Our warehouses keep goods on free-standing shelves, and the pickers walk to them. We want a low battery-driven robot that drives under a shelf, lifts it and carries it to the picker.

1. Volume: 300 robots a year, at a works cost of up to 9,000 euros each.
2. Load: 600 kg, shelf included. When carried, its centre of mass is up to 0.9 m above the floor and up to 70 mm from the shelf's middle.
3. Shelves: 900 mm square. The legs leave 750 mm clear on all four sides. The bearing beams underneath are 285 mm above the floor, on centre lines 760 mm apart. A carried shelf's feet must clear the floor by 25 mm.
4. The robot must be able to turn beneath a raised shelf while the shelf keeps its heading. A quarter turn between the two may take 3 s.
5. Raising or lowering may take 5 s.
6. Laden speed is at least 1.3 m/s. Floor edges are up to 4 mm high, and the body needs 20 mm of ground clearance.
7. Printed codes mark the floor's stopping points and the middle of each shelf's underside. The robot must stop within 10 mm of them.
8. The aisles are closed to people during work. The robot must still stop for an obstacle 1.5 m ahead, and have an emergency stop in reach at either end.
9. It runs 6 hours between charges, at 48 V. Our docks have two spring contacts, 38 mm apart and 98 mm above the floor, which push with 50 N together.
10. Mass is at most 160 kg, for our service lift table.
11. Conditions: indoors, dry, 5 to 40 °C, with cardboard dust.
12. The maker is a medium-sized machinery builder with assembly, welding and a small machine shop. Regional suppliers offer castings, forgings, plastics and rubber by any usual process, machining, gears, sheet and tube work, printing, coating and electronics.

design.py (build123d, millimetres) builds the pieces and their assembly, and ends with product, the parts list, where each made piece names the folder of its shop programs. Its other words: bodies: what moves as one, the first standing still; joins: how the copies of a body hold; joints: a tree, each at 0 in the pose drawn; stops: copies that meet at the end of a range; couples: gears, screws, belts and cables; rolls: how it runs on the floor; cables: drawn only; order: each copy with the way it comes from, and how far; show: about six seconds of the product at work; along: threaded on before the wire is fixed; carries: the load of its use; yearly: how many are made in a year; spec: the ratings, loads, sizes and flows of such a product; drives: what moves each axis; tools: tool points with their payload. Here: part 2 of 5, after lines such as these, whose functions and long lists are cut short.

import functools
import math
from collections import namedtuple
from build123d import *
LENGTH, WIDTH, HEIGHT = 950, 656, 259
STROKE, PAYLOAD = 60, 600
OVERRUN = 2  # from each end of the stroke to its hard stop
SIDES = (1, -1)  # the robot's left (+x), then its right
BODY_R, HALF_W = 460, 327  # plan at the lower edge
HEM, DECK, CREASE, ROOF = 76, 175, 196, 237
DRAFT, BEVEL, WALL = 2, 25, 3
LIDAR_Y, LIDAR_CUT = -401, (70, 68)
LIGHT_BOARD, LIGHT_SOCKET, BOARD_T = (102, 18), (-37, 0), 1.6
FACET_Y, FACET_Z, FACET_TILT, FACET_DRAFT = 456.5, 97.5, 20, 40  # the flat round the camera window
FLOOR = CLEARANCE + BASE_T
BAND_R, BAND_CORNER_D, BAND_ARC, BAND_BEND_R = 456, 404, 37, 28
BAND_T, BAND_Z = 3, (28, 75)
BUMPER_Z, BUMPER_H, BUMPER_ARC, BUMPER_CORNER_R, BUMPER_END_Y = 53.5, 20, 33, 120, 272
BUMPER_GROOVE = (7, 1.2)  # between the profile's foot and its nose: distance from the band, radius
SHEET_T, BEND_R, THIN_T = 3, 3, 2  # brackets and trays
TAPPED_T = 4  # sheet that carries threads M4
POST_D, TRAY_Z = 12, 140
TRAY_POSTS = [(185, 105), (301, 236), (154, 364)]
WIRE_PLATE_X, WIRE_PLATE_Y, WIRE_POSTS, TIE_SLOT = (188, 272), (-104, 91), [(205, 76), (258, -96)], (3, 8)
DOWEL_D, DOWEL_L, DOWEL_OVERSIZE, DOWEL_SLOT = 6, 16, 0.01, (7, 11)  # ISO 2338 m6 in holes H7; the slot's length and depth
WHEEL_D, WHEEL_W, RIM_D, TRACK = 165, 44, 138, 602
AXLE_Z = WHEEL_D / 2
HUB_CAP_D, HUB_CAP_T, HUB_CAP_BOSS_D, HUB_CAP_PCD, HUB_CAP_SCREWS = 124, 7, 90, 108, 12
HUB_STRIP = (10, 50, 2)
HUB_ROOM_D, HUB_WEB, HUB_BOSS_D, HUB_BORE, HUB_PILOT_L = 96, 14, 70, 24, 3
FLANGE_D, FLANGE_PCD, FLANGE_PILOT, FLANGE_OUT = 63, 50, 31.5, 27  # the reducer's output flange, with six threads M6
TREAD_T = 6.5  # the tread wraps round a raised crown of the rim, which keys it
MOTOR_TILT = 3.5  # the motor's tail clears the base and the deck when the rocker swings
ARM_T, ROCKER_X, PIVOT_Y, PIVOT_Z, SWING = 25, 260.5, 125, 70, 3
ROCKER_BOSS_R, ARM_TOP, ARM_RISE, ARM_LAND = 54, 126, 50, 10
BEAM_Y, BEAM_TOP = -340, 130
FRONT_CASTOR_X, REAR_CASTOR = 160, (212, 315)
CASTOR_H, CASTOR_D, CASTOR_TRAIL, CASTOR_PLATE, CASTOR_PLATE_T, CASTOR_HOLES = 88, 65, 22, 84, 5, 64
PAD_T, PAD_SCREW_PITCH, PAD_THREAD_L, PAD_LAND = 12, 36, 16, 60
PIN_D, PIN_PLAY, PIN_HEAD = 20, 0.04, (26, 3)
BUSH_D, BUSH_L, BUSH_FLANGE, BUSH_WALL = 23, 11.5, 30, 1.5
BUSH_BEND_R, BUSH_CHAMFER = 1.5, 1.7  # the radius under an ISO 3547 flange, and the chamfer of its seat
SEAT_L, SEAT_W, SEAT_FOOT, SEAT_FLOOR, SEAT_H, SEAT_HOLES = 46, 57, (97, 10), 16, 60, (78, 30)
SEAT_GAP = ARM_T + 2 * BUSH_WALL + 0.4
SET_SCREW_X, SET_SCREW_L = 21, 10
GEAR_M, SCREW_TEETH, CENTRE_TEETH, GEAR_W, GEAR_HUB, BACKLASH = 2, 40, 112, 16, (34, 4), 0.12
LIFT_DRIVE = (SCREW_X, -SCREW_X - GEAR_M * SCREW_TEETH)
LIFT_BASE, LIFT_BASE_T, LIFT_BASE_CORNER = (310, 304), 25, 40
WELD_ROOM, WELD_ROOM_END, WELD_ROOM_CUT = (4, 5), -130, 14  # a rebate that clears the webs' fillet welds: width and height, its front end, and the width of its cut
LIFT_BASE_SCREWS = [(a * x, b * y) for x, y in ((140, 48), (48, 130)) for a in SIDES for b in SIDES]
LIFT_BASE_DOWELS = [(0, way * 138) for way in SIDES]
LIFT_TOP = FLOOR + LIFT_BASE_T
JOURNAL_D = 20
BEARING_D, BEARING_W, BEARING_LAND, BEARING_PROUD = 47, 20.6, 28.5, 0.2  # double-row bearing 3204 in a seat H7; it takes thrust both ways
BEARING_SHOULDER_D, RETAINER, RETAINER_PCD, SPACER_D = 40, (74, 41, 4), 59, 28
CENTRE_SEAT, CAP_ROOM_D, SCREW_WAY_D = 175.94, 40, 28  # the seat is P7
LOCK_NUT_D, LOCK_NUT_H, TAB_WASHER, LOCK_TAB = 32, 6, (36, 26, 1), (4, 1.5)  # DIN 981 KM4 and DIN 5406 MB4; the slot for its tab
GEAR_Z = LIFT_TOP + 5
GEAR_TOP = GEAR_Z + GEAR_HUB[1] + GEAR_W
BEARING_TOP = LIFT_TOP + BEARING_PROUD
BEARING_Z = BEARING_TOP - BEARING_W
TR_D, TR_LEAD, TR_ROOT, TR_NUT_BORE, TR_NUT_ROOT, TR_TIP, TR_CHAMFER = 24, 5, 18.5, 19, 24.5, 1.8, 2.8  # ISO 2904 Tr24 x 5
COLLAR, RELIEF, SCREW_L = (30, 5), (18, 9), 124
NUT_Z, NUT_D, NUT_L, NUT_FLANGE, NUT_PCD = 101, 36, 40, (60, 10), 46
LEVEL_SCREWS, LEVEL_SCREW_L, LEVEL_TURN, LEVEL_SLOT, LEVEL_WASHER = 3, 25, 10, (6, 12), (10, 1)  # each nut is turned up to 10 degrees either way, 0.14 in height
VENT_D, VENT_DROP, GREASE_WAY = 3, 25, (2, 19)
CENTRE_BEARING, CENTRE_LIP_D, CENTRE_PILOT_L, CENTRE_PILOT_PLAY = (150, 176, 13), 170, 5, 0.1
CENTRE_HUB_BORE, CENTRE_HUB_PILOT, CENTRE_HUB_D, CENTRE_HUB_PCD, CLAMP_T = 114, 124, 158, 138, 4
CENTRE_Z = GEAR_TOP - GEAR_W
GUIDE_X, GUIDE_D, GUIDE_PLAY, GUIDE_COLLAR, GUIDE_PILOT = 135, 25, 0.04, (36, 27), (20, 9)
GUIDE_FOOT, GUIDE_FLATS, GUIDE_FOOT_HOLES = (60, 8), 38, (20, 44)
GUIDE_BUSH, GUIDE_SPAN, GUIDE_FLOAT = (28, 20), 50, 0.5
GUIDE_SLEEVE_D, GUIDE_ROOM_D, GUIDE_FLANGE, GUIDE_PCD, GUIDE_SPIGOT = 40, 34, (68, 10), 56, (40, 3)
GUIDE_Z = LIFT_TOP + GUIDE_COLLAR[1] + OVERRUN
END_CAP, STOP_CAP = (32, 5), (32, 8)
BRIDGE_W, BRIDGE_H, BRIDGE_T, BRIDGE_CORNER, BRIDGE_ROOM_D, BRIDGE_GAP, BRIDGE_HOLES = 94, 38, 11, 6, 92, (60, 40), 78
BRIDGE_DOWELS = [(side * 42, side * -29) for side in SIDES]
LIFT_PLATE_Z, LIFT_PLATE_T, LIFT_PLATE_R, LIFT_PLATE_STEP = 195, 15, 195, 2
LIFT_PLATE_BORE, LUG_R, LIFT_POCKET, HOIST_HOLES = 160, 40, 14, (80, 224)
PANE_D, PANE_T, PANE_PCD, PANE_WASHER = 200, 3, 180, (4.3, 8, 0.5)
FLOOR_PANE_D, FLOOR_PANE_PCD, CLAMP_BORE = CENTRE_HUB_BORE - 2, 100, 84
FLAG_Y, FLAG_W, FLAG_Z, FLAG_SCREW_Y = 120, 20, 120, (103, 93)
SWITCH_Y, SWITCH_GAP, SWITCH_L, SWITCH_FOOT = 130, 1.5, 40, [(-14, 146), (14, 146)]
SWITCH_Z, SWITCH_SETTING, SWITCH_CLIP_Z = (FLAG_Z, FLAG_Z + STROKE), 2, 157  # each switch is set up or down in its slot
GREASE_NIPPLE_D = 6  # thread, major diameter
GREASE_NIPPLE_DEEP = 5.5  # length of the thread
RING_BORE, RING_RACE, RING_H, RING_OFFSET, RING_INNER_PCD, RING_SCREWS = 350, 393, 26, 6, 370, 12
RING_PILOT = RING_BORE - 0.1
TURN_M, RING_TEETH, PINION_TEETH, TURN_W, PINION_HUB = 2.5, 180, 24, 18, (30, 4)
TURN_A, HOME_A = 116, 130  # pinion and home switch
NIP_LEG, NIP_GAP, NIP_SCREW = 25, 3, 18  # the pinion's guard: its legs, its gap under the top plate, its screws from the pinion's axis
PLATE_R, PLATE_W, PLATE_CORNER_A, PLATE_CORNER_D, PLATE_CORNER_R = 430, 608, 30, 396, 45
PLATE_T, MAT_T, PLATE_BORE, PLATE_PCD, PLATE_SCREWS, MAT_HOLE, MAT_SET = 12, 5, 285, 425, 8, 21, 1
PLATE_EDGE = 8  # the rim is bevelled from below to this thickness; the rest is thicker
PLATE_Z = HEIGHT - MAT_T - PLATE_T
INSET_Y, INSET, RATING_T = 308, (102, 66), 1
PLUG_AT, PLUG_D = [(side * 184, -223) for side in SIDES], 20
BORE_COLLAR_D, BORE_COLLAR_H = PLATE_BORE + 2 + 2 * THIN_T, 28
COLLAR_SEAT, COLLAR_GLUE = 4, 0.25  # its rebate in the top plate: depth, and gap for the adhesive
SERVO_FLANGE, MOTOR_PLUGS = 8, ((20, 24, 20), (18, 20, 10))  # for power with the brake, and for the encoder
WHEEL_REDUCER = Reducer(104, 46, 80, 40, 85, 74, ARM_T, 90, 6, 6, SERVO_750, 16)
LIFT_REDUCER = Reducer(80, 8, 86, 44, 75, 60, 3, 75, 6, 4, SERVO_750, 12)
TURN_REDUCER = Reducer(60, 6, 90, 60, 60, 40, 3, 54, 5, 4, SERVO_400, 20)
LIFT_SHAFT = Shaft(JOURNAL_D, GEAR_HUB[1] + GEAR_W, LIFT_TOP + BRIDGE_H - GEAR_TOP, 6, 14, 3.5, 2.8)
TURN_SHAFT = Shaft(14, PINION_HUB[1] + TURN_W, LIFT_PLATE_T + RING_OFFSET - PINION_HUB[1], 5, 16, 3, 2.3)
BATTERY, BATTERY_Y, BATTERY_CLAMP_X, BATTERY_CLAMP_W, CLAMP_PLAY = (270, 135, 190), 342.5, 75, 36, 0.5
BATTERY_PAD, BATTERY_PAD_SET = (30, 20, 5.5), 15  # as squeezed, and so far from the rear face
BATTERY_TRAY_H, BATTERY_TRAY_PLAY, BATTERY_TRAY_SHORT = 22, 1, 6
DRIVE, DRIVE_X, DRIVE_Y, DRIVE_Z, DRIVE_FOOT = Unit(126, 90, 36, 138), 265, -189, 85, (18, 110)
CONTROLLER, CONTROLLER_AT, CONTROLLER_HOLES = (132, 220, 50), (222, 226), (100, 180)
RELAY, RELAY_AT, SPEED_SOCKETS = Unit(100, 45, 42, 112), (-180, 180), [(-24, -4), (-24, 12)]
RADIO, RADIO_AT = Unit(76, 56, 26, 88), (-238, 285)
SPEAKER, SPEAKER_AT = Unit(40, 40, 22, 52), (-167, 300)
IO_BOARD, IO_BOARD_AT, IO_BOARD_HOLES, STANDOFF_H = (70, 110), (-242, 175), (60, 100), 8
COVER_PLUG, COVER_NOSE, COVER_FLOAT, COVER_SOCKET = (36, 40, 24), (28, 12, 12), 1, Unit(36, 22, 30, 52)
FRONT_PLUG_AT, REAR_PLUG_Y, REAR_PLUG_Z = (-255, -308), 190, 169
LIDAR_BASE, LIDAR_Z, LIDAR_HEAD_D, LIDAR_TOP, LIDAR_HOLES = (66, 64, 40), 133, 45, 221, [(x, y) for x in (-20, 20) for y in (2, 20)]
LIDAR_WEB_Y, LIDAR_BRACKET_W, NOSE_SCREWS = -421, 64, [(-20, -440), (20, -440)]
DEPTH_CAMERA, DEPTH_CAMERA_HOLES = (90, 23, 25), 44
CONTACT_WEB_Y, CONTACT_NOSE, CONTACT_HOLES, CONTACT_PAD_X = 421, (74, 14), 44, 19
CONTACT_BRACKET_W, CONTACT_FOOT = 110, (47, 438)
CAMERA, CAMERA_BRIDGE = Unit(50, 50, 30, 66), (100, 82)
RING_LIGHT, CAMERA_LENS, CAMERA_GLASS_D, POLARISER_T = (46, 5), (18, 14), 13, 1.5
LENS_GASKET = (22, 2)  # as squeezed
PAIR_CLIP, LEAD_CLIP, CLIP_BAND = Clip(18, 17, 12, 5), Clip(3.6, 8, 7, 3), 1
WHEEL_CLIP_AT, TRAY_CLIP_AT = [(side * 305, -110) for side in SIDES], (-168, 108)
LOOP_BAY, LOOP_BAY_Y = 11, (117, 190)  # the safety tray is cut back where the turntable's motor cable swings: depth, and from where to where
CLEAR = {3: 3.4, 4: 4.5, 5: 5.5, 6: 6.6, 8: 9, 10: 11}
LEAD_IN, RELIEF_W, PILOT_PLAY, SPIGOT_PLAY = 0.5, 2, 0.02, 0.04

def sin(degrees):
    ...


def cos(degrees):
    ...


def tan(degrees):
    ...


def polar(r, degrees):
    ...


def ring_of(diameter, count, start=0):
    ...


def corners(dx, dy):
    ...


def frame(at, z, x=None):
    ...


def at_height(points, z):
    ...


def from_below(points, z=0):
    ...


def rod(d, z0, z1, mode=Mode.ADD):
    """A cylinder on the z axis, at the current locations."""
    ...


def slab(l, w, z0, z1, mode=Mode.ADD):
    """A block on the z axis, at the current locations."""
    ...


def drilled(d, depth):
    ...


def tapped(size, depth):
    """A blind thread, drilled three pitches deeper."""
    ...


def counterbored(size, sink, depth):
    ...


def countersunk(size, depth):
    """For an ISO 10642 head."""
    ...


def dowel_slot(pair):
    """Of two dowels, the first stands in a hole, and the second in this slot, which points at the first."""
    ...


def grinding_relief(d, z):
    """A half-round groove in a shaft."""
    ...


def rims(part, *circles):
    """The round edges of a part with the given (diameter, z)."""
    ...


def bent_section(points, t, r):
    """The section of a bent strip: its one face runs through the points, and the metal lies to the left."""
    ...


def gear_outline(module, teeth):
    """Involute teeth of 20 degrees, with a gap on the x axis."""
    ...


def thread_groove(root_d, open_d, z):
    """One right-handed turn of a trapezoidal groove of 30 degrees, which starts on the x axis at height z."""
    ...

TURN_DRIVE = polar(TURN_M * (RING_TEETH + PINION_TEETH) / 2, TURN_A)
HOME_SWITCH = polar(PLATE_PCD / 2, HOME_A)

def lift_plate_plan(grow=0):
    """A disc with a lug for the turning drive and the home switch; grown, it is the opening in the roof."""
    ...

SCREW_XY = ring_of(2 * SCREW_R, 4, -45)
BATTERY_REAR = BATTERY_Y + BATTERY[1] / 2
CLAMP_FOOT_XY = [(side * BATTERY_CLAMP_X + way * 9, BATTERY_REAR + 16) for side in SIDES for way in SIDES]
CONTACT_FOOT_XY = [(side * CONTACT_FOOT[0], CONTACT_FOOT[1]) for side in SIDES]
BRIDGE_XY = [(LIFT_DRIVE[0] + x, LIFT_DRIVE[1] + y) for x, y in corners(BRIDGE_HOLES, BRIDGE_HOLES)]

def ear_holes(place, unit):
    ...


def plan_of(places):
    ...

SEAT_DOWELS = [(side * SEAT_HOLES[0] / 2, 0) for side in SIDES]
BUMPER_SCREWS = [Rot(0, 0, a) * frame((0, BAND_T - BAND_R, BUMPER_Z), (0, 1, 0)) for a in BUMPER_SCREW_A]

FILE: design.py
def make_wire_plate():
    """It carries one side's cables over the swinging wheel drive; they are tied down through its slots."""
    (x0, x1), (y0, y1) = WIRE_PLATE_X, WIRE_PLATE_Y
    with BuildPart() as plate:
        with BuildSketch():
            with Locations(((x0 + x1) / 2, (y0 + y1) / 2)):
                RectangleRounded(x1 - x0, y1 - y0, 8)
                with GridLocations(17, 72, 5, 3):
                    SlotOverall(TIE_SLOT[1], TIE_SLOT[0], rotation=90, mode=Mode.SUBTRACT)
            with Locations(*WIRE_POSTS):
                Circle(CLEAR[5] / 2, mode=Mode.SUBTRACT)
        extrude(amount=THIN_T)
    return plate.part


def make_safety_edge():
    """A D-shaped rubber profile with a switching strip, on its rail."""
    depth = LENGTH / 2 - BAND_R
    r = BUMPER_CORNER_R - depth
    x, y = polar(BAND_R - r, BUMPER_ARC - 90)
    with BuildPart() as edge:
        with BuildLine() as path:
            CenterArc((0, 0), BAND_R, -90 - BUMPER_ARC, 2 * BUMPER_ARC)
            for side in SIDES:
                CenterArc((side * x, y), r, -90 + side * BUMPER_ARC, side * (90 - BUMPER_ARC))
                Line((side * (x + r), y), (side * (x + r), -BUMPER_END_Y))
        with BuildSketch(Plane((x + r, -BUMPER_END_Y, 0), x_dir=(1, 0, 0), z_dir=(0, -1, 0))) as profile:
            Rectangle(depth, BUMPER_H, align=(Align.MIN, Align.CENTER))
            fillet(profile.vertices().group_by(Axis.X)[-1], 9)
            with Locations(*[(BUMPER_GROOVE[0], side * BUMPER_H / 2) for side in SIDES]):
                Circle(BUMPER_GROOVE[1], mode=Mode.SUBTRACT)
        sweep(path=path.wire())
        with Locations(*[Pos(0, 0, -BUMPER_Z) * screw for screw in BUMPER_SCREWS]):
            drilled(4, BAND_T + 7)
    return edge.part


# ---------------------------------------------------------------- rockers, beam and wheels

PAD_TOP = CASTOR_H + PAD_T
PAD_SHIFT = ROCKER_X - REAR_CASTOR[0]
ROCKER_AXLE = (-PIVOT_Y, AXLE_Z - PIVOT_Z)
ROCKER_HOLES = [(ROCKER_AXLE[0] + x, ROCKER_AXLE[1] + y) for x, y in ring_of(WHEEL_REDUCER.pcd, WHEEL_REDUCER.screws, 30 - MOTOR_TILT)]


def arm_underside(*stations):
    """Points on the two lands under an arm's pivot; each lies flat on the seat's floor at one end of the swing."""
    return [(x, abs(x) * tan(SWING) - (PIVOT_Z - FLOOR - SEAT_FLOOR) / cos(SWING)) for x in stations]


def make_pivot_seat():
    with BuildPart() as seat:
        slab(SEAT_FOOT[0], SEAT_L, 0, SEAT_FOOT[1])
        slab(SEAT_W, SEAT_L, 0, SEAT_H)
        slab(SEAT_GAP, SEAT_L, SEAT_FLOOR, SEAT_H, Mode.SUBTRACT)
        with Locations(frame((0, 0, PIVOT_Z - FLOOR), (1, 0, 0))):
            Hole(PIN_D / 2, SEAT_W)
        chamfer(seat.edges().filter_by(GeomType.CIRCLE).sort_by(Axis.X)[-1], LEAD_IN)
        with Locations(*at_height(corners(*SEAT_HOLES), SEAT_FOOT[1])):
            drilled(CLEAR[6], SEAT_FOOT[1])
        with Locations(*at_height(SEAT_DOWELS[:1], SEAT_FOOT[1])):
            drilled(DOWEL_D, SEAT_FOOT[1])
        extrude(dowel_slot(SEAT_DOWELS), DOWEL_SLOT[1], mode=Mode.SUBTRACT)
        with Locations((SET_SCREW_X, 0, SEAT_H)):
            drilled(6, SEAT_H + FLOOR - PIVOT_Z)
    return seat.part


CLIP_GROOVE, CLIP_T = (19, 1.3), 1.2  # DIN 471, 20
PIN_GRIP = SEAT_W + 0.2
PIN_END = -PIN_GRIP - CLIP_GROOVE[1] - 3


def make_pivot_pin():
    with BuildPart() as pin:
        rod(PIN_HEAD[0], 0, PIN_HEAD[1])
        rod(PIN_D - PIN_PLAY, PIN_END, 0)
        chamfer(rims(pin, PIN_HEAD, (PIN_D - PIN_PLAY, PIN_END)), 1)
        rod(PIN_D, -PIN_GRIP - CLIP_GROOVE[1], -PIN_GRIP, Mode.SUBTRACT)
        rod(CLIP_GROOVE[0], -PIN_GRIP - CLIP_GROOVE[1], -PIN_GRIP)
        grinding_relief(PIN_D - PIN_PLAY, -RELIEF_W / 2)
    return pin.part


def pad_threads(centres):
    """Two threads in an arm's underside for each castor pad."""
    return [frame((x + way * PAD_SCREW_PITCH / 2, PAD_TOP - PIVOT_Z, 0), (0, -1, 0)) for x in centres for way in SIDES]


ROCKER_PAD_THREADS, BEAM_PAD_THREADS = pad_threads([REAR_CASTOR[1] - PIVOT_Y]), pad_threads([side * FRONT_CASTOR_X for side in SIDES])


def make_rocker():
    """Its origin is the pivot; x runs rearward, y up."""
    castor, flat, pad, top = REAR_CASTOR[1] - PIVOT_Y, SEAT_L / 2 + 8, PAD_TOP - PIVOT_Z, ARM_TOP - PIVOT_Z
    (x, y), tail, heel = ROCKER_AXLE, castor + PAD_LAND / 2, castor - CASTOR_PLATE / 2 - 12
    with BuildPart() as rocker:
        with BuildSketch() as outline:
            Polygon((x, y - ROCKER_BOSS_R), (x + 25, y - ROCKER_BOSS_R), *arm_underside(x + 65, -ARM_LAND, ARM_LAND, flat), (heel, pad), (tail, pad), (tail, top),
                    (heel - 13, top), (ARM_LAND, ARM_RISE - 18), (-flat, ARM_RISE - 18), (x + 30, y + ROCKER_BOSS_R), (x, y + ROCKER_BOSS_R), align=None)
            fillet(outline.vertices().filter_by_position(Axis.X, x + 1, tail - 1), 20)
            fillet(outline.vertices().group_by(Axis.X)[-1].sort_by(Axis.Y)[-1], 6)
            with Locations(ROCKER_AXLE):
                Circle(ROCKER_BOSS_R)
                Circle(WHEEL_REDUCER.pilot / 2, mode=Mode.SUBTRACT)
            Circle(BUSH_D / 2, mode=Mode.SUBTRACT)
            with Locations(*ROCKER_HOLES):
                Circle(CLEAR[6] / 2, mode=Mode.SUBTRACT)
        extrude(amount=ARM_T / 2, both=True)
        for d, width in ((BUSH_D, BUSH_CHAMFER), (WHEEL_REDUCER.pilot, LEAD_IN)):
            chamfer(rims(rocker, *[(d, side * ARM_T / 2) for side in SIDES]), width)
        with Locations(*ROCKER_PAD_THREADS):
            tapped(8, PAD_THREAD_L)
    return rocker.part


def make_castor_beam():
    """Its origin is the pivot; y is up."""
    tip, flat, pad, top = FRONT_CASTOR_X + CASTOR_PLATE / 2, SEAT_L / 2 + 8, PAD_TOP - PIVOT_Z, BEAM_TOP - PIVOT_Z
    right = [*arm_underside(ARM_LAND, flat), (tip - CASTOR_PLATE - 14, pad), (tip, pad), (tip, top), (tip - CASTOR_PLATE - 30, top), (flat, ARM_RISE - 14)]
    with BuildPart() as beam:
        with BuildSketch() as outline:
            Polygon(*right, *[(-x, y) for x, y in right[::-1]], align=None)
            fillet(outline.vertices().filter_by_position(Axis.X, 1 - tip, tip - 1), 20)
            fillet(outline.vertices().filter_by(lambda v: abs(v.X) > tip - 1 and v.Y > pad + 1), 6)
            Circle(BUSH_D / 2, mode=Mode.SUBTRACT)
        extrude(amount=ARM_T / 2, both=True)
        chamfer(rims(beam, *[(BUSH_D, side * ARM_T / 2) for side in SIDES]), BUSH_CHAMFER)
        with Locations(*BEAM_PAD_THREADS):
            tapped(8, PAD_THREAD_L)
    return beam.part


def pad_screws(shift):
    return from_below([(shift, side * PAD_SCREW_PITCH / 2) for side in SIDES])


def castor_pad(shift):
    """The castor's axis is the origin; the arm lies along y, so far to +x."""
    half = CASTOR_PLATE / 2
    tongue = [(shift + ARM_T / 2 + 2, way * PAD_LAND / 2) for way in (-1, 1)] if shift else []
    with BuildPart() as pad:
        with BuildSketch() as outline:
            Polygon((half, half), (-half, half), (-half, -half), (half, -half), *tongue, align=None)
            fillet(outline.vertices(), 10)
        extrude(amount=PAD_T)
        with Locations(*from_below(corners(CASTOR_HOLES, CASTOR_HOLES))):
            drilled(8, PAD_T)
        with Locations(*pad_screws(shift)):
            countersunk(8, PAD_T)
    return pad.part


def make_rocker_pad():
    return castor_pad(PAD_SHIFT)


def make_beam_pad():
    return castor_pad(0)


HUB_X = ROCKER_X - ARM_T / 2 + FLANGE_OUT
HUB_RIM = TRACK / 2 - WHEEL_W / 2 - HUB_X
HUB_FACE = HUB_RIM + WHEEL_W
HUB_CAP_XY = ring_of(HUB_CAP_PCD, HUB_CAP_SCREWS, 15)
HUB_CAP_SINK, HUB_CAP_PLAY, HUB_CAP_BOSS_H = 4.5, 0.4, 1
CROWN_D, CROWN_W = WHEEL_D - 2 * TREAD_T, WHEEL_W - 2 * TREAD_T


def make_wheel_hub():
    """It seats on the reducer's flange at z = 0."""
    pilot = FLANGE_PILOT - PILOT_PLAY
    with BuildPart() as hub:
        rod(RIM_D, HUB_RIM, HUB_FACE)
        rod(CROWN_D, HUB_RIM + TREAD_T, HUB_FACE - TREAD_T)
        rod(HUB_BOSS_D, 0, HUB_RIM)
        rod(pilot, -HUB_PILOT_L, 0)
        rod(HUB_ROOM_D, HUB_WEB, HUB_FACE, Mode.SUBTRACT)
        rod(HUB_CAP_D, HUB_FACE - HUB_CAP_T, HUB_FACE, Mode.SUBTRACT)
        rod(HUB_BORE, -HUB_PILOT_L, HUB_WEB, Mode.SUBTRACT)
        chamfer(rims(hub, (pilot, -HUB_PILOT_L), (HUB_CAP_D, HUB_FACE)), LEAD_IN)
        with Locations(*at_height(ring_of(FLANGE_PCD, 6), HUB_WEB)):
            drilled(CLEAR[6], HUB_WEB)
        with Locations(*at_height(HUB_CAP_XY, HUB_FACE - HUB_CAP_T)):
            tapped(4, 10)
    return hub.part


def make_tyre():
    with BuildPart() as tyre:
        rod(WHEEL_D, -WHEEL_W / 2, WHEEL_W / 2)
        fillet(tyre.edges().filter_by(GeomType.CIRCLE), 3)
        Hole(RIM_D / 2)
        Cylinder(CROWN_D / 2, CROWN_W, mode=Mode.SUBTRACT)
    return tyre.part


def make_hub_cap():
    d = HUB_CAP_D - HUB_CAP_PLAY
    with BuildPart() as cap:
        rod(d, 0, HUB_CAP_T)
        rod(HUB_CAP_BOSS_D, HUB_CAP_T, HUB_CAP_T + HUB_CAP_BOSS_H)
        chamfer(rims(cap, (d, 0), (d, HUB_CAP_T), (HUB_CAP_BOSS_D, HUB_CAP_T + HUB_CAP_BOSS_H)), LEAD_IN)
        with Locations(*at_height(HUB_CAP_XY, HUB_CAP_T)):
            counterbored(4, HUB_CAP_SINK, HUB_CAP_T)
    return cap.part


def make_hub_strip():
    w, l, t = HUB_STRIP
    with BuildPart() as strip:
        with BuildSketch() as outline:
            Rectangle(w, l)
            chamfer(outline.vertices(), 4)
        extrude(amount=t)
    return strip.part


# ---------------------------------------------------------------- lift

GUIDE_XY = [(side * GUIDE_X, 0) for side in SIDES]
GUIDE_FOOT_XY = [(x + u, y + v) for x, y in GUIDE_XY for u, v in corners(*GUIDE_FOOT_HOLES)]
RETAINER_XY = [(x + u, y + v) for x, y in SCREW_XY for u, v in ring_of(RETAINER_PCD, 4)]
BRIDGE_DOWEL_XY = [(LIFT_DRIVE[0] + x, LIFT_DRIVE[1] + y) for x, y in BRIDGE_DOWELS]
BASE_SINK, PLATE_SINK = 15, 6  # counterbores in the lift base and the lift plate
CENTRE_HUB_XY = ring_of(CENTRE_HUB_PCD, 6)
NUT_XY, GUIDE_FLANGE_XY = ring_of(NUT_PCD, 4, 45), ring_of(GUIDE_PCD, 4, 45)
SLEEVE_L = LIFT_PLATE_Z - NUT_Z - NUT_FLANGE[1]
SLEEVE_SCREW_XY = [(x + u, y + v) for x, y in GUIDE_XY for u, v in GUIDE_FLANGE_XY]
LEVEL_XY, HOIST_XY = ring_of(NUT_PCD, LEVEL_SCREWS, 180), corners(*HOIST_HOLES)
LEVEL_ARCS = [((x, y), math.degrees(math.atan2(y, x)) + 180 + 360 * k / LEVEL_SCREWS) for x, y in SCREW_XY for k in range(LEVEL_SCREWS)]  # each slot's centre and direction
TURN_SCREW_XY = [(TURN_DRIVE[0] + x, TURN_DRIVE[1] + y) for x, y in ring_of(TURN_REDUCER.pcd, 4, 45)]
RING_INNER_XY = ring_of(RING_INNER_PCD, RING_SCREWS, 15)
FLAG_XY = [(0, y) for y in FLAG_SCREW_Y]
PLATE_XY = ring_of(PLATE_PCD, PLATE_SCREWS)


def weld_room():
    """The cut along both sides and the rear of the lift base."""
    out = WELD_ROOM_CUT / 2 - WELD_ROOM[0]
    x, y = (size / 2 + out for size in LIFT_BASE)
    with BuildSketch() as room:
        with BuildLine(mode=Mode.PRIVATE) as path:
            FilletPolyline((x, WELD_ROOM_END), (x, y), (-x, y), (-x, WELD_ROOM_END), radius=LIFT_BASE_CORNER + out)
        SlotArc(path.wire(), WELD_ROOM_CUT)
    return room.sketch


def make_lift_base():
    t = LIFT_BASE_T
    with BuildPart() as base:
        with BuildSketch() as outline:
            RectangleRounded(*LIFT_BASE, LIFT_BASE_CORNER)
            with Locations((LIFT_BASE[0] / 2, LIFT_DRIVE[1] - BRIDGE_W / 2)):  # lug for the motor bridge
                RectangleRounded(BRIDGE_W, 2 * BRIDGE_W, BRIDGE_CORNER, align=(Align.MAX, Align.MIN))
            fillet(outline.vertices().sort_by_distance((LIFT_BASE[0] / 2 - BRIDGE_W, -LIFT_BASE[1] / 2, 0))[0], 12)
        extrude(amount=t)
        extrude(weld_room(), WELD_ROOM[1], dir=UP, mode=Mode.SUBTRACT)
        rod(CENTRE_HUB_PILOT, 0, t, Mode.SUBTRACT)
        with Locations(*at_height(SCREW_XY, t)):
            drilled(BEARING_D, LIFT_TOP - BEARING_Z)
            drilled(BEARING_SHOULDER_D, t)
        with Locations(*at_height([LIFT_DRIVE], t)):
            drilled(CAP_ROOM_D, t)
        with Locations(*at_height(GUIDE_XY, t)):
            drilled(GUIDE_PILOT[0], GUIDE_PILOT[1] + 1)
        chamfer(rims(base, (BEARING_D, t), (CENTRE_HUB_PILOT, t), (GUIDE_PILOT[0], t)), LEAD_IN)
        with Locations(*at_height(RETAINER_XY, t)):
            tapped(5, 14)
        with Locations(*at_height(GUIDE_FOOT_XY, t)):
            tapped(6, 14)
        with Locations(*at_height(LIFT_BASE_DOWELS[:1] + BRIDGE_DOWEL_XY, t)):
            drilled(DOWEL_D, t)
        extrude(dowel_slot(LIFT_BASE_DOWELS), DOWEL_SLOT[1], mode=Mode.SUBTRACT)
        with Locations(*from_below(BRIDGE_XY)):
            counterbored(6, BASE_SINK, t)
        with Locations(*at_height(LIFT_BASE_SCREWS, t)):
            counterbored(6, BASE_SINK, t)
        with Locations(*at_height(CENTRE_HUB_XY, t)):
            tapped(5, 16)
        with Locations(*at_height(SWITCH_FOOT, t)):
            tapped(4, 10)
    return base.part


def make_bearing_retainer():
    """It clamps a bearing's outer ring on its shoulder, and holds the screw down."""
    with BuildPart() as retainer:
        rod(RETAINER[0], 0, RETAINER[2])
        Hole(RETAINER[1] / 2)
        with Locations(*at_height(ring_of(RETAINER_PCD, 4), RETAINER[2])):
            countersunk(5, RETAINER[2])
    return retainer.part


SPACER_H, SPACER_BORE = GEAR_Z - BEARING_TOP, JOURNAL_D + 0.2


def make_bearing_spacer():
    """The lock nut draws inner ring, spacer and gear solid against the screw's collar."""
    with BuildPart() as spacer:
        rod(SPACER_D, 0, SPACER_H)
        Hole(SPACER_BORE / 2)
    return spacer.part


SCREW_SEAT = BEARING_Z - GEAR_TOP
LOCK_NUT_Z = SCREW_SEAT - TAB_WASHER[2] - LOCK_NUT_H
SCREW_END = LOCK_NUT_Z - 1
THREAD_START = COLLAR[1] + RELIEF[1]


def keyway(shaft, z):
    """A closed keyway on the +x side of a shaft, about height z."""
    with BuildSketch() as slot:
        SlotOverall(shaft.key_l, shaft.key)
    extrude(Plane((shaft.d / 2 - shaft.key_depth, 0, z), x_dir=(0, 0, 1), z_dir=(1, 0, 0)) * slot.sketch, amount=shaft.d, mode=Mode.SUBTRACT)


def lift_screw_blank():
    """Its collar stands on the gear at z = 0; the lower end has a thread M20 x 1 for the lock nut."""
    with BuildPart() as screw:
        rod(JOURNAL_D, SCREW_END, SCREW_SEAT)
        rod(JOURNAL_D - 1.6, SCREW_SEAT, SCREW_SEAT + RELIEF_W)
        rod(JOURNAL_D, SCREW_SEAT + RELIEF_W, 0)
        rod(COLLAR[0], 0, COLLAR[1])
        rod(RELIEF[0], COLLAR[1], THREAD_START)
        rod(TR_D, THREAD_START, SCREW_L)
        chamfer(rims(screw, (JOURNAL_D, SCREW_END)), 0.8)
        chamfer(rims(screw, (TR_D, SCREW_L)), TR_CHAMFER)
    return screw.part

def make_lift_screw():
    """Its thread is timed to the keyway, so that all four stand alike."""
    groove = thread_groove(TR_ROOT, TR_D + 1, 0)
    with BuildPart() as screw:
        add(lift_screw_blank())
        keyway(LIFT_SHAFT, -LIFT_SHAFT.length / 2)
        keyway(LIFT_SHAFT._replace(key=LOCK_TAB[0], key_l=2 * (SCREW_SEAT + RELIEF_W - SCREW_END), key_depth=LOCK_TAB[1]), SCREW_END)  # for the washer's tab
        for turn in range(2, math.ceil(SCREW_L / TR_LEAD) + 1):
            add(groove.moved(Pos(0, 0, turn * TR_LEAD)), mode=Mode.SUBTRACT)
    return screw.part


NUT_PHASE = (GEAR_TOP + TR_LEAD / 2 - NUT_Z) % TR_LEAD  # where its groove crosses the x axis
NIPPLE_HOLE = frame((-NUT_FLANGE[0] / 2, 0, NUT_FLANGE[1] / 2), (-1, 0, 0), (0, 1, 0))  # a grease gun reaches it with the camera pane off


def lift_nut_blank():
    d = NUT_D - SPIGOT_PLAY
    with BuildPart() as nut:
        rod(NUT_FLANGE[0], 0, NUT_FLANGE[1])
        rod(d, NUT_FLANGE[1], NUT_L)
        rod(TR_NUT_BORE, 0, NUT_L, Mode.SUBTRACT)
        chamfer(rims(nut, (d, NUT_L), (NUT_FLANGE[0], 0), (TR_NUT_BORE, 0), (TR_NUT_BORE, NUT_L)), LEAD_IN)
        with Locations(NIPPLE_HOLE):
            tapped(GREASE_NIPPLE_D, GREASE_NIPPLE_DEEP + 2)
            drilled(*GREASE_WAY)  # it opens into the thread's groove
    return nut.part


def make_lift_nut():
    """Its screw holes are timed to the thread."""
    groove = thread_groove(TR_NUT_ROOT, TR_NUT_BORE - 1, NUT_PHASE)
    with BuildPart() as nut:
        add(lift_nut_blank())
        for turn in range(-2, NUT_L // TR_LEAD):
            add(groove.moved(Pos(0, 0, turn * TR_LEAD)), mode=Mode.SUBTRACT)
        with Locations(*from_below(NUT_XY)):
            drilled(CLEAR[5], NUT_FLANGE[1])
    return nut.part


NUT_VENT = frame((NUT_FLANGE[0] / 2, 0, SLEEVE_L - VENT_DROP), (1, 0, 0))


def make_nut_sleeve():
    with BuildPart() as sleeve:
        rod(NUT_FLANGE[0], 0, SLEEVE_L)
        Hole(NUT_D / 2)
        chamfer(sleeve.edges().filter_by(GeomType.CIRCLE), LEAD_IN)
        with Locations(*from_below(NUT_XY)):
            tapped(5, 13)
        with Locations(*at_height(LEVEL_XY, SLEEVE_L)):
            tapped(5, 16)
        with Locations(NUT_VENT):
            drilled(VENT_D, NUT_FLANGE[0] / 2)
    return sleeve.part


def keyed_gear(module, teeth, width, hub, shaft):
    """Its hub stands on z = 0; the keyway lies on the x axis, under a tooth gap."""
    with BuildPart() as gear:
        extrude(gear_outline(module, teeth).moved(Pos(0, 0, hub[1])), amount=width)
        rod(hub[0], 0, hub[1])
        Hole(shaft.d / 2)
        chamfer(rims(gear, (shaft.d, 0), (shaft.d, hub[1] + width)), LEAD_IN)
        Box(shaft.d / 2 + shaft.hub_depth, shaft.key, hub[1] + width, align=(Align.MIN, Align.CENTER, Align.MIN), mode=Mode.SUBTRACT)
    return gear.part


def make_screw_gear():
    return keyed_gear(GEAR_M, SCREW_TEETH, GEAR_W, GEAR_HUB, LIFT_SHAFT)


def make_turn_pinion():
    return keyed_gear(TURN_M, PINION_TEETH, TURN_W, PINION_HUB, TURN_SHAFT)


def make_central_gear():
    with BuildPart() as gear:
        extrude(gear_outline(GEAR_M, CENTRE_TEETH), amount=GEAR_W)
        rod(CENTRE_SEAT, 0, CENTRE_BEARING[2], Mode.SUBTRACT)
        rod(CENTRE_LIP_D, 0, GEAR_W, Mode.SUBTRACT)
        chamfer(rims(gear, (CENTRE_SEAT, 0)), LEAD_IN)
    return gear.part


CENTRE_SHOULDER = CENTRE_Z - LIFT_TOP
CENTRE_HUB_H = CENTRE_SHOULDER + CENTRE_BEARING[2] - 0.2  # a little low, so that the clamp ring bears on the bearing


def make_gear_hub():
    pilot = CENTRE_HUB_PILOT - CENTRE_PILOT_PLAY
    with BuildPart() as hub:
        rod(pilot, -CENTRE_PILOT_L, 0)
        rod(CENTRE_HUB_D, 0, CENTRE_SHOULDER)
        rod(CENTRE_BEARING[0], CENTRE_SHOULDER, CENTRE_HUB_H)
        Hole(CENTRE_HUB_BORE / 2)
        chamfer(rims(hub, (pilot, -CENTRE_PILOT_L), (CENTRE_BEARING[0], CENTRE_HUB_H)), LEAD_IN)
        with Locations(*at_height(CENTRE_HUB_XY, CENTRE_HUB_H)):
            drilled(CLEAR[5], CENTRE_HUB_H)
    return hub.part


FLOOR_PANE_XY = ring_of(FLOOR_PANE_PCD, 4, 45)


def make_clamp_ring():
    """It clamps the central bearing; the floor pane hangs under its inner rim."""
    with BuildPart() as ring:
        with BuildSketch():
            Circle(CENTRE_HUB_D / 2)
            Circle(CLAMP_BORE / 2, mode=Mode.SUBTRACT)
            with Locations(*CENTRE_HUB_XY):
                Circle(CLEAR[5] / 2, mode=Mode.SUBTRACT)
        extrude(amount=CLAMP_T)
        with Locations(*at_height(FLOOR_PANE_XY, CLAMP_T)):
            drilled(4, CLAMP_T)
    return ring.part


GUIDE_POST_H = GUIDE_COLLAR[1] + GUIDE_SPAN + STROKE + 2 * OVERRUN


def make_guide_post():
    """Its collar is the lift's lower stop, and the cap on its top the upper one."""
    d, pilot = GUIDE_D - GUIDE_PLAY, GUIDE_PILOT[0] - PILOT_PLAY
    with BuildPart() as post:
        rod(pilot, -GUIDE_PILOT[1], 0)
        with BuildSketch():
            Circle(GUIDE_FOOT[0] / 2)
            Rectangle(GUIDE_FLATS, GUIDE_FOOT[0] + 2, mode=Mode.INTERSECT)
            with Locations(*corners(*GUIDE_FOOT_HOLES)):
                Circle(CLEAR[6] / 2, mode=Mode.SUBTRACT)
        extrude(amount=GUIDE_FOOT[1])
        rod(GUIDE_COLLAR[0], 0, GUIDE_COLLAR[1])
        rod(d, GUIDE_COLLAR[1], GUIDE_POST_H)
        grinding_relief(d, GUIDE_COLLAR[1] + RELIEF_W / 2)
        chamfer(rims(post, (pilot, -GUIDE_PILOT[1]), GUIDE_COLLAR, (d, GUIDE_POST_H)), 1)
        with Locations((0, 0, GUIDE_POST_H)):
            tapped(10, 20)
    return post.part


GUIDE_SLEEVE_H = LIFT_PLATE_Z - GUIDE_Z
GUIDE_VENT = frame((0, GUIDE_SLEEVE_D / 2, GUIDE_SLEEVE_H - VENT_DROP), (0, 1, 0))


def make_guide_sleeve():
    spigot, top = GUIDE_SPIGOT[0] - SPIGOT_PLAY, GUIDE_SLEEVE_H + GUIDE_SPIGOT[1]
    with BuildPart() as sleeve:
        rod(GUIDE_SLEEVE_D, 0, GUIDE_SLEEVE_H)
        rod(GUIDE_FLANGE[0], GUIDE_SLEEVE_H - GUIDE_FLANGE[1], GUIDE_SLEEVE_H)
        rod(spigot, GUIDE_SLEEVE_H, top)
        rod(GUIDE_BUSH[0], 0, GUIDE_SPAN, Mode.SUBTRACT)
        rod(GUIDE_ROOM_D, GUIDE_SPAN, top, Mode.SUBTRACT)
        chamfer(rims(sleeve, (spigot, top), (GUIDE_BUSH[0], 0), (GUIDE_SLEEVE_D, 0)), LEAD_IN)
        with Locations(*at_height(GUIDE_FLANGE_XY, GUIDE_SLEEVE_H)):
            drilled(5, GUIDE_FLANGE[1])
        with Locations(GUIDE_VENT):
            drilled(VENT_D, GUIDE_SLEEVE_D / 2)
    return sleeve.part


def shaft_cap(d, t, screw):
    with BuildPart() as cap:
        rod(d, 0, t)
        chamfer(rims(cap, (d, t)), LEAD_IN)
        with Locations((0, 0, t)):
            countersunk(screw, t)
    return cap.part


def make_end_cap():
    return shaft_cap(*END_CAP, 6)


def make_stop_cap():
    """Each of the two bears half of the drive's peak force."""
    return shaft_cap(*STOP_CAP, 10)


LIFT_REDUCER_XY = ring_of(LIFT_REDUCER.pcd, 4, 45)


def make_motor_bridge():
    """A plate on four feet, over the lift's pinion. Two dowels set the backlash."""
    with BuildPart() as bridge:
        with BuildSketch():
            RectangleRounded(BRIDGE_W, BRIDGE_W, BRIDGE_CORNER)
        extrude(amount=BRIDGE_H)
        rod(BRIDGE_ROOM_D, 0, BRIDGE_H - BRIDGE_T, Mode.SUBTRACT)
        slab(BRIDGE_GAP[0], BRIDGE_W, 0, BRIDGE_H - BRIDGE_T, Mode.SUBTRACT)  # the gears mesh through this gap
        slab(BRIDGE_W, BRIDGE_GAP[1], 0, BRIDGE_H - BRIDGE_T, Mode.SUBTRACT)
        Hole(LIFT_REDUCER.pilot / 2)
        chamfer(rims(bridge, (LIFT_REDUCER.pilot, BRIDGE_H)), LEAD_IN)
        with Locations(*from_below(LIFT_REDUCER_XY, BRIDGE_H - BRIDGE_T)):
            countersunk(6, BRIDGE_T)
        with Locations(*from_below(corners(BRIDGE_HOLES, BRIDGE_HOLES))):
            tapped(6, 14)
        with Locations(*from_below(BRIDGE_DOWELS[:1])):
            drilled(DOWEL_D, BRIDGE_H)
        extrude(dowel_slot(BRIDGE_DOWELS), DOWEL_SLOT[1], mode=Mode.SUBTRACT)
    return bridge.part


PANE_XY = ring_of(PANE_PCD, 4, 45)
LUG = Pos(*TURN_DRIVE) * Rot(0, 0, TURN_A)
NIP_HOLES = [frame((-NIP_SCREW, side * LUG_R, LIFT_PLATE_T / 2), (0, side, 0)) for side in SIDES]


def level_slots(width):
    with BuildSketch() as slots:
        for centre, angle in LEVEL_ARCS:
            with BuildLine(mode=Mode.PRIVATE) as arc:
                CenterArc(centre, NUT_PCD / 2, angle - LEVEL_TURN, 2 * LEVEL_TURN)
            SlotArc(arc.edge(), width)
    return slots.sketch


GUIDE_POCKETS = [GUIDE_SPIGOT[0], GUIDE_SPIGOT[0] + GUIDE_FLOAT]  # one guide locates the plate, and the other is screwed tight where its post sets it


def make_lift_plate():
    """It is shut over the screws and guides. It rests on the guides while each nut is turned up against it and locked in its slots."""
    t, top, step = LIFT_PLATE_T, LIFT_PLATE_T + LIFT_PLATE_STEP, RING_PILOT
    with BuildPart() as plate:
        extrude(lift_plate_plan(), amount=t)
        rod(step, t, top)  # centres the slewing ring
        rod(LIFT_PLATE_BORE, 0, top, Mode.SUBTRACT)
        with Locations(*from_below(SCREW_XY)):
            drilled(SCREW_WAY_D, LIFT_POCKET)
        for place, d in zip(from_below(GUIDE_XY), GUIDE_POCKETS):
            with Locations(place):
                drilled(d, LIFT_POCKET)
        with Locations(*at_height([TURN_DRIVE], t)):
            drilled(TURN_REDUCER.pilot, t)
        chamfer(rims(plate, (step, top), *[(d, 0) for d in GUIDE_POCKETS]), LEAD_IN)
        chamfer(rims(plate, (LIFT_PLATE_BORE, top)), 2)
        extrude(level_slots(LEVEL_SLOT[0]), amount=top, dir=(0, 0, 1), mode=Mode.SUBTRACT)
        extrude(level_slots(LEVEL_SLOT[1]).moved(Pos(0, 0, top)), amount=PLATE_SINK, dir=(0, 0, -1), mode=Mode.SUBTRACT)
        with Locations(*at_height(HOIST_XY, top)):  # four threads for eye bolts M8, round the centre of mass; the robot is hoisted through the top plate's bore
            drilled(8, top)
        with Locations(*at_height(SLEEVE_SCREW_XY, top)):
            counterbored(5, PLATE_SINK, top)
        with Locations(*at_height(TURN_SCREW_XY, t)):
            counterbored(5, PLATE_SINK, t)
        with Locations(*at_height(RING_INNER_XY, t)):
            drilled(6, t)
        with Locations(*at_height([HOME_SWITCH], t)):
            drilled(8, t)  # M8 x 1
        with Locations(*from_below(FLAG_XY), *at_height(PANE_XY, top), *[LUG * hole for hole in NIP_HOLES]):
            tapped(4, 9)
    return plate.part


def make_pinion_guard():
    """It wraps the lift plate's lug, and keeps fingers from the pinion and its mesh when the plate is raised."""
    with BuildPart() as guard:
        with BuildSketch():
            with Locations((-NIP_LEG, 0)):
                SlotCenterToCenter(2 * NIP_LEG, 2 * (LUG_R + THIN_T))
                SlotCenterToCenter(2 * NIP_LEG, 2 * LUG_R, mode=Mode.SUBTRACT)
            split(bisect_by=Plane.YZ.offset(-NIP_LEG))
        extrude(amount=PLATE_Z - NIP_GAP - LIFT_PLATE_Z)
        with Locations(*NIP_HOLES):
            rod(CLEAR[4], 0, THIN_T, Mode.SUBTRACT)
    return guard.part


def pane(d, holes):
    with BuildPart() as disc:
        with BuildSketch():
            Circle(d / 2)
            with Locations(*holes):
                Circle(CLEAR[4] / 2, mode=Mode.SUBTRACT)
        extrude(amount=PANE_T)
    return disc.part


def make_camera_pane():
    """The shelf camera looks up through it, and it keeps dust and fingers from the gears. It rises with the lift, so that camera's polariser puts out its glare."""
    return pane(PANE_D, PANE_XY)


def make_floor_pane():
    """It lies against the gasket on the floor camera's lens, which shuts out the ring light. It is changed from below, through the gear hub."""
    return pane(FLOOR_PANE_D, FLOOR_PANE_XY)


SWITCH_CLIP_HOLE = frame((0, SHEET_T, SWITCH_CLIP_Z - LIFT_TOP), (0, 1, 0), (0, 0, -1))


def make_switch_bracket():
    """It stands on the lift base; its web carries the two limit switches and a cable clip."""
    top = SWITCH_Z[1] + 11 - LIFT_TOP
    with BuildPart() as bracket:
        extrude(Plane.YZ * bent_section([(0, top), (0, 0), (SWITCH_FOOT[0][1] + 7 - SWITCH_Y, 0)], SHEET_T, BEND_R), amount=22, both=True)
        with BuildSketch(Plane.XZ):
            with Locations(*[(0, z - LIFT_TOP) for z in SWITCH_Z]):
                SlotCenterToCenter(2 * SWITCH_SETTING, CLEAR[8], rotation=90)
        extrude(amount=-SHEET_T, mode=Mode.SUBTRACT)
        with Locations(SWITCH_CLIP_HOLE):
            drilled(3, SHEET_T)
        with Locations(*[(x, y - SWITCH_Y, SHEET_T) for x, y in SWITCH_FOOT]):
            drilled(CLEAR[4], SHEET_T)
    return bracket.part


def make_lift_flag():
    """It hangs under the lift plate. Its lower edge reaches the lower switch at one end of the stroke, and leaves the upper switch at the other."""
    low = FLAG_Z - LIFT_PLATE_Z
    with BuildPart() as flag:
        extrude(Plane.YZ * bent_section([(0, low), (0, 0), (FLAG_SCREW_Y[1] - 7 - FLAG_Y, 0)], THIN_T, THIN_T), amount=FLAG_W / 2, both=True)
        with Locations(*[(0, y - FLAG_Y, 0) for y in FLAG_SCREW_Y]):
            drilled(CLEAR[4], THIN_T)
    return flag.part


CLAMP_Z = CENTRE_Z + CENTRE_BEARING[2]
CLAMP_TOP, LENS_FRONT = CLAMP_Z + CLAMP_T, CAMERA.h + CAMERA_LENS[1]
CAMERA_BRIDGE_Z = CLAMP_Z + LENS_GASKET[1] + LENS_FRONT + TAPPED_T


def make_camera_bridge():
    """It stands on the clamp ring: one camera hangs under it, the other stands on it."""
    half, top, foot = CAMERA_BRIDGE[0] / 2 - TAPPED_T, CAMERA_BRIDGE_Z - TAPPED_T - CLAMP_TOP, CENTRE_HUB_D / 2 - 1
    with BuildPart() as bridge:
        section = bent_section([(-foot, 0), (-half, 0), (-half, top), (half, top), (half, 0), (foot, 0)], TAPPED_T, TAPPED_T)
        extrude(Plane.XZ * section, amount=CAMERA_BRIDGE[1] / 2, both=True)
        with Locations(*at_height(ring_of(CENTRE_HUB_PCD, 2), TAPPED_T)):
            drilled(CLEAR[5], TAPPED_T)
        with Locations(*at_height(ring_of(CAMERA.holes, 4), top + TAPPED_T)):
            drilled(4, TAPPED_T)
    return bridge.part


# ---------------------------------------------------------------- top plate


def top_plan(inset=0):
    with BuildSketch() as plan:
        Circle(PLATE_R - inset)
        Rectangle(PLATE_W - 2 * inset, LENGTH, mode=Mode.INTERSECT)
        for side in SIDES:
            Rectangle(2 * (PLATE_CORNER_D - inset), 2 * LENGTH, rotation=side * PLATE_CORNER_A, mode=Mode.INTERSECT)
        fillet(plan.vertices(), PLATE_CORNER_R - inset)
        Circle(PLATE_BORE / 2, mode=Mode.SUBTRACT)
    return plan.sketch


COLLAR_SEAT_D = BORE_COLLAR_D + 2 * COLLAR_GLUE


def make_top_plate():
    """With 600 kg on two bearers at its very ends it sags 3 and bears 95 MPa in a stop. Its screws are 10.9, tightened to 20 kN, above the 17 that prise them."""
    with BuildPart() as plate:
        extrude(top_plan(), amount=PLATE_T)
        chamfer(plate.faces().sort_by(Axis.Z)[0].outer_wire().edges(), PLATE_T - PLATE_EDGE)
        rod(COLLAR_SEAT_D, 0, COLLAR_SEAT, Mode.SUBTRACT)
        with Locations(*at_height(PLATE_XY, PLATE_T)):
            countersunk(8, PLATE_T)
        with Locations(*at_height(PLUG_AT, PLATE_T)):
            drilled(8, PLATE_T)  # spare threads for locating pins, under the plugs
    return plate.part


def make_top_mat():
    with BuildPart() as mat:
        with BuildSketch():
            add(top_plan(MAT_SET))
            with Locations(*PLATE_XY):
                Circle(MAT_HOLE / 2, mode=Mode.SUBTRACT)
            with Locations(*PLUG_AT):
                Circle(PLUG_D / 2, mode=Mode.SUBTRACT)
            with Locations((0, INSET_Y)):
                RectangleRounded(*INSET, 2, mode=Mode.SUBTRACT)
        extrude(amount=MAT_T)
    return mat.part


def make_mat_plug():
    with BuildPart() as plug:
        rod(PLUG_D - 0.4, 0, MAT_T)
    return plug.part


def make_rating_plate():
    with BuildPart() as plate:
        with BuildSketch():
            RectangleRounded(INSET[0] - 2, INSET[1] - 2, 2)
        extrude(amount=RATING_T)
    return plate.part


def make_bore_collar():
    with BuildPart() as collar:
        rod(BORE_COLLAR_D, 0, BORE_COLLAR_H)
        Hole(BORE_COLLAR_D / 2 - THIN_T)
    return collar.part


# ---------------------------------------------------------------- trays and brackets

TRAY_TOP = TRAY_Z + TAPPED_T
RELAY_PLACE, RADIO_PLACE, SPEAKER_PLACE = Pos(*RELAY_AT, TRAY_TOP) * Rot(0, 0, 90), Pos(*RADIO_AT, TRAY_TOP), Pos(*SPEAKER_AT, TRAY_TOP) * Rot(0, 0, 90)
REAR_PLUG = Pos(WALL - HALF_W + (REAR_PLUG_Z - HEM) * tan(DRAFT), REAR_PLUG_Y, REAR_PLUG_Z) * frame((0, 0, 0), (0, 1, 0), (sin(DRAFT), 0, cos(DRAFT))) * Pos(0, COVER_PLUG[1] / 2, 0)
REAR_SOCKET_PLACE = Pos(round(REAR_PLUG.position.X, 1), REAR_PLUG_Y - COVER_FLOAT - COVER_SOCKET.h / 2, TRAY_TOP) * Rot(0, 0, 90)
TRAY_UNIT_SCREW_AT = [*ear_holes(RELAY_PLACE, RELAY), *ear_holes(RADIO_PLACE, RADIO), *ear_holes(SPEAKER_PLACE, SPEAKER), *ear_holes(REAR_SOCKET_PLACE, COVER_SOCKET),
                      Pos(*TRAY_CLIP_AT, TRAY_TOP + 2 * CLIP_BAND)]
CONTROLLER_XY = [(CONTROLLER_AT[0] + x, CONTROLLER_AT[1] + y) for x, y in corners(*CONTROLLER_HOLES)]
IO_BOARD_XY = [(IO_BOARD_AT[0] + x, IO_BOARD_AT[1] + y) for x, y in corners(*IO_BOARD_HOLES)]
TRAY_OUTLINE = [(146, 90), (265, 90), (311, 125), (311, 270), (280, 336), (176, 336), (163, 373), (146, 373)]


def tray(side, corners_at, holes):
    with BuildPart() as plate:
        with BuildSketch() as outline:
            Polygon(*[(side * x, y) for x, y in corners_at[::side]], align=None)
            fillet(outline.vertices(), 8)
            for d, places in ((CLEAR[5], [(side * x, y) for x, y in TRAY_POSTS]), *holes):
                with Locations(*places):
                    Circle(d / 2, mode=Mode.SUBTRACT)
        extrude(amount=TAPPED_T)
    return plate.part


def make_controller_tray():
    return tray(1, TRAY_OUTLINE, [(CLEAR[4], CONTROLLER_XY)])


def make_safety_tray():
    edge, (front, rear) = TRAY_OUTLINE[0][0], LOOP_BAY_Y
    bay = [(edge, rear), (edge + LOOP_BAY, rear - LOOP_BAY), (edge + LOOP_BAY, front + LOOP_BAY), (edge, front)]
    return tray(-1, TRAY_OUTLINE + bay, [(4, plan_of(TRAY_UNIT_SCREW_AT)), (3, IO_BOARD_XY)])


def make_io_board():
    with BuildPart() as board:
        with BuildSketch():
            RectangleRounded(*IO_BOARD, 2)
            with Locations(*corners(*IO_BOARD_HOLES)):
                Circle(1.6, mode=Mode.SUBTRACT)
        extrude(amount=BOARD_T)
    return board.part


DRIVE_HOLES = [frame((0, side * DRIVE.holes / 2, DRIVE_Z - FLOOR), (1, 0, 0)) for side in SIDES]


def make_drive_bracket():
    """The drive lies on its face at x = 0."""
    top = DRIVE_Z + DRIVE.w / 2 - FLOOR
    with BuildPart() as bracket:
        extrude(Plane.XZ * bent_section([(-TAPPED_T, top), (-TAPPED_T, 0), (DRIVE_FOOT[0] + 9, 0)], TAPPED_T, TAPPED_T), amount=DRIVE.holes / 2 + 7, both=True)
        with Locations(*DRIVE_HOLES):
            drilled(4, TAPPED_T)
        with Locations(*[(DRIVE_FOOT[0], side * DRIVE_FOOT[1] / 2, TAPPED_T) for side in SIDES]):
            drilled(CLEAR[5], TAPPED_T)
    return bracket.part


def make_lidar_bracket():
    """The depth camera lies on its web at y = 0, and the lidar stands on its shelf."""
    top, toe = LIDAR_Z - FLOOR, NOSE_SCREWS[0][1] - 8 - LIDAR_WEB_Y
    with BuildPart() as bracket:
        section = bent_section([(toe, 0), (SHEET_T, 0), (SHEET_T, top - SHEET_T), (LIDAR_Y + 28 - LIDAR_WEB_Y, top - SHEET_T)], SHEET_T, BEND_R)
        extrude(Plane.YZ * section, amount=LIDAR_BRACKET_W / 2, both=True)
        with Locations(*[(x, y - LIDAR_WEB_Y, SHEET_T) for x, y in NOSE_SCREWS]):
            drilled(CLEAR[5], SHEET_T)
        with Locations(*[(x, y + LIDAR_Y - LIDAR_WEB_Y, top) for x, y in LIDAR_HOLES]):
            drilled(CLEAR[4], SHEET_T)
        with Locations(*[frame((side * DEPTH_CAMERA_HOLES / 2, SHEET_T, FACET_Z - FLOOR), (0, 1, 0)) for side in SIDES]):
            drilled(CLEAR[4], SHEET_T)
    return bracket.part


def make_contact_bracket():
    """The charging contacts lie on its web at y = 0. Its screws stand clear of them, so that both come out with the battery in place."""
    with BuildPart() as bracket:
        section = bent_section([(-SHEET_T, FACET_Z + 14 - FLOOR), (-SHEET_T, 0), (CONTACT_FOOT[1] + 8 - CONTACT_WEB_Y, 0)], SHEET_T, BEND_R)
        extrude(Plane.YZ * section, amount=CONTACT_BRACKET_W / 2, both=True)
        with Locations(*[(x, y - CONTACT_WEB_Y, SHEET_T) for x, y in CONTACT_FOOT_XY]):
            drilled(CLEAR[5], SHEET_T)
        with Locations(*[frame((side * CONTACT_HOLES / 2, 0, FACET_Z - FLOOR), (0, 1, 0)) for side in SIDES]):
            drilled(CLEAR[4], SHEET_T)
    return bracket.part


BATTERY_TRAY = [size / 2 + BATTERY_TRAY_PLAY + THIN_T for size in BATTERY[:2]]  # from its middle to the outside of its walls
BATTERY_WALLS = [size / 2 - BATTERY_TRAY_SHORT for size in BATTERY[:2]]  # half their lengths


def make_battery_tray():
    """It has a wall at each side and one in front; the clamps close its rear."""
    (x, y), h = BATTERY_TRAY, BATTERY_TRAY_H
    with BuildPart() as pan:
        extrude(Plane.XZ * bent_section([(-x, h), (-x, 0), (x, 0), (x, h)], THIN_T, THIN_T), amount=BATTERY_WALLS[1], both=True)
        extrude(Plane.YZ * bent_section([(-y, h), (-y, 0), (0, 0)], THIN_T, THIN_T), amount=BATTERY_WALLS[0], both=True)
    return pan.part


def make_battery_clamp():
    """Its origin lies on the base, under the battery's rear face; its short lip presses a pad on the battery's top."""
    top, lip = THIN_T + BATTERY[2] + BATTERY_PAD[2], -BATTERY_PAD_SET - BATTERY_PAD[1] / 2 - 2
    with BuildPart() as clamp:
        section = bent_section([(lip, top), (CLAMP_PLAY, top), (CLAMP_PLAY, 0), (CLAMP_FOOT_XY[0][1] + 8 - BATTERY_REAR, 0)], SHEET_T, BEND_R)
        extrude(Plane.YZ * section, amount=BATTERY_CLAMP_W / 2, both=True)
        with Locations(*[(x - BATTERY_CLAMP_X, y - BATTERY_REAR, SHEET_T) for x, y in CLAMP_FOOT_XY[:2]]):
            drilled(CLEAR[5], SHEET_T)
    return clamp.part


# ---------------------------------------------------------------- bought: motors and reducers


def servo_section(s):
    """A square with its corners cut away for the flange's screws."""
    with BuildSketch() as section:
        Rectangle(s.size, s.size)
        with Locations(*[Pos(x, y) * Rot(0, 0, 45) for x, y in corners(s.size, s.size)]):
            side = 2 * (s.size / math.sqrt(2) - s.pcd / 2 + s.screw + 0.5)
            Rectangle(side, side, mode=Mode.SUBTRACT)
    return section.sketch


def stator_span(s):
    return -s.case + 8, -SERVO_FLANGE - 6


def plug_heights(s):
    return 20 - s.case, 1 - s.case - s.brake - s.encoder / 2


def plug_block(s, k):
    w, l, h = MOTOR_PLUGS[k]
    with Locations((0, s.size / 2 + h / 2 - 1, plug_heights(s)[k])):
        Box(w, h + 2, l)


def make_servo_case(s):
    """Its flange seats at z = 0, and the shaft points to +z."""
    with BuildPart() as case:
        with BuildSketch():
            RectangleRounded(s.size, s.size, 6)
        extrude(amount=-SERVO_FLANGE)
        extrude(servo_section(s), amount=-s.case)
        rod(s.pilot - 0.04, 0, 3)
        rod(s.size - 8, *stator_span(s), Mode.SUBTRACT)
        rod(s.shaft + 0.1, -s.case, 3, Mode.SUBTRACT)
        with Locations(*ring_of(s.pcd, 4, 45)):
            drilled(CLEAR[s.screw], SERVO_FLANGE)
        plug_block(s, 0)
    return case.part


def make_servo_stator(s):
    middle = sum(stator_span(s)) / 2
    with BuildPart() as stator:
        rod(s.size - 8, middle - s.rotor[1] / 2, middle + s.rotor[1] / 2)
        rod(s.size - 14, middle - s.rotor[1] / 2 - 7, middle + s.rotor[1] / 2 + 7)  # end windings
        Hole(s.rotor[0] / 2 + 0.5)
    return stator.part


def make_servo_rotor(s):
    middle, brake = sum(stator_span(s)) / 2, -s.case - s.brake
    with BuildPart() as rotor:
        rod(s.shaft, brake - 8, s.shaft_l)
        with Locations((s.shaft / 2 - 0.5, 0)):
            slab(s.key, s.key, 8, s.shaft_l - 2)  # fitted key
        rod(s.rotor[0], middle - s.rotor[1] / 2, middle + s.rotor[1] / 2)  # magnets
        rod(s.size - 22, -s.case - 10, -s.case - 6)  # brake disc
        rod(s.size / 2, brake - 10, brake - 8)  # encoder disc
    return rotor.part


def make_servo_brake(s):
    with BuildPart() as brake:
        extrude(servo_section(s).moved(Pos(0, 0, -s.case)), amount=-s.brake)
        rod(s.size - 20, -s.case - 10.3, -s.case - 5.7, Mode.SUBTRACT)
        rod(s.shaft + 1, -s.case - s.brake, 0, Mode.SUBTRACT)
    return brake.part


def make_servo_encoder(s):
    top = -s.case - s.brake
    with BuildPart() as encoder:
        extrude(servo_section(s).moved(Pos(0, 0, top)), amount=-s.encoder)
        chamfer(encoder.faces().sort_by(Axis.Z)[0].edges(), 2)
        rod(s.size / 2 + 4, top - 11, top, Mode.SUBTRACT)
        plug_block(s, 1)
    return encoder.part


def reducer_input_axis(r):
    """A frame on the output axis whose z runs along the input."""
    return frame((0, 0, -r.drop), (1, 0, 0), (0, 1, 0))


def reducer_wheel(r):
    """The crown wheel inside: diameter, lower and upper face, and its journal."""
    return r.size - 18, r.servo.shaft / 2 + 0.5 - r.drop, r.servo.shaft / 2 + 8 - r.drop, 1.25 * r.servo.shaft


def reducer_taps(r):
    return ring_of(r.pcd, r.screws, 180 / r.screws)


def make_reducer_housing(r):
    """It seats at z = 0, the output points to +z and the motor lies toward +x."""
    s, (wheel, low, high, journal) = r.servo, reducer_wheel(r)
    with BuildPart() as housing:
        with BuildSketch():
            RectangleRounded(r.size, r.size, r.corner)
        extrude(amount=-r.depth)
        rod(r.pilot - 0.04, 0, r.pilot_l)
        chamfer(rims(housing, (r.pilot - 0.04, r.pilot_l)), LEAD_IN)
        with Locations(reducer_input_axis(r)):
            rod(s.size - 10, 0, r.bell)
        with BuildSketch(Plane(reducer_input_axis(r)).offset(r.bell)):
            RectangleRounded(s.size, s.size, 6)
        extrude(amount=-16)
        rod(wheel + 2, -r.drop - s.shaft / 2 - 1, high + 0.2, Mode.SUBTRACT)
        rod(journal + 0.1, 6 - r.depth, r.pilot_l, Mode.SUBTRACT)
        if r is WHEEL_REDUCER:
            rod(FLANGE_D + 0.2, 6, r.pilot_l, Mode.SUBTRACT)
        with Locations(reducer_input_axis(r)):
            rod(s.shaft + 0.1, 0, r.bell, Mode.SUBTRACT)
            rod(s.shaft + 12.4, r.bell - s.shaft_l - 3.2, r.bell, Mode.SUBTRACT)
            rod(s.pilot, r.bell - 4, r.bell, Mode.SUBTRACT)
            with Locations(*at_height(ring_of(s.pcd, 4, 45), r.bell)):
                drilled(s.screw, 16)
        with Locations(*reducer_taps(r)):
            drilled(r.screw, 14)
    return housing.part
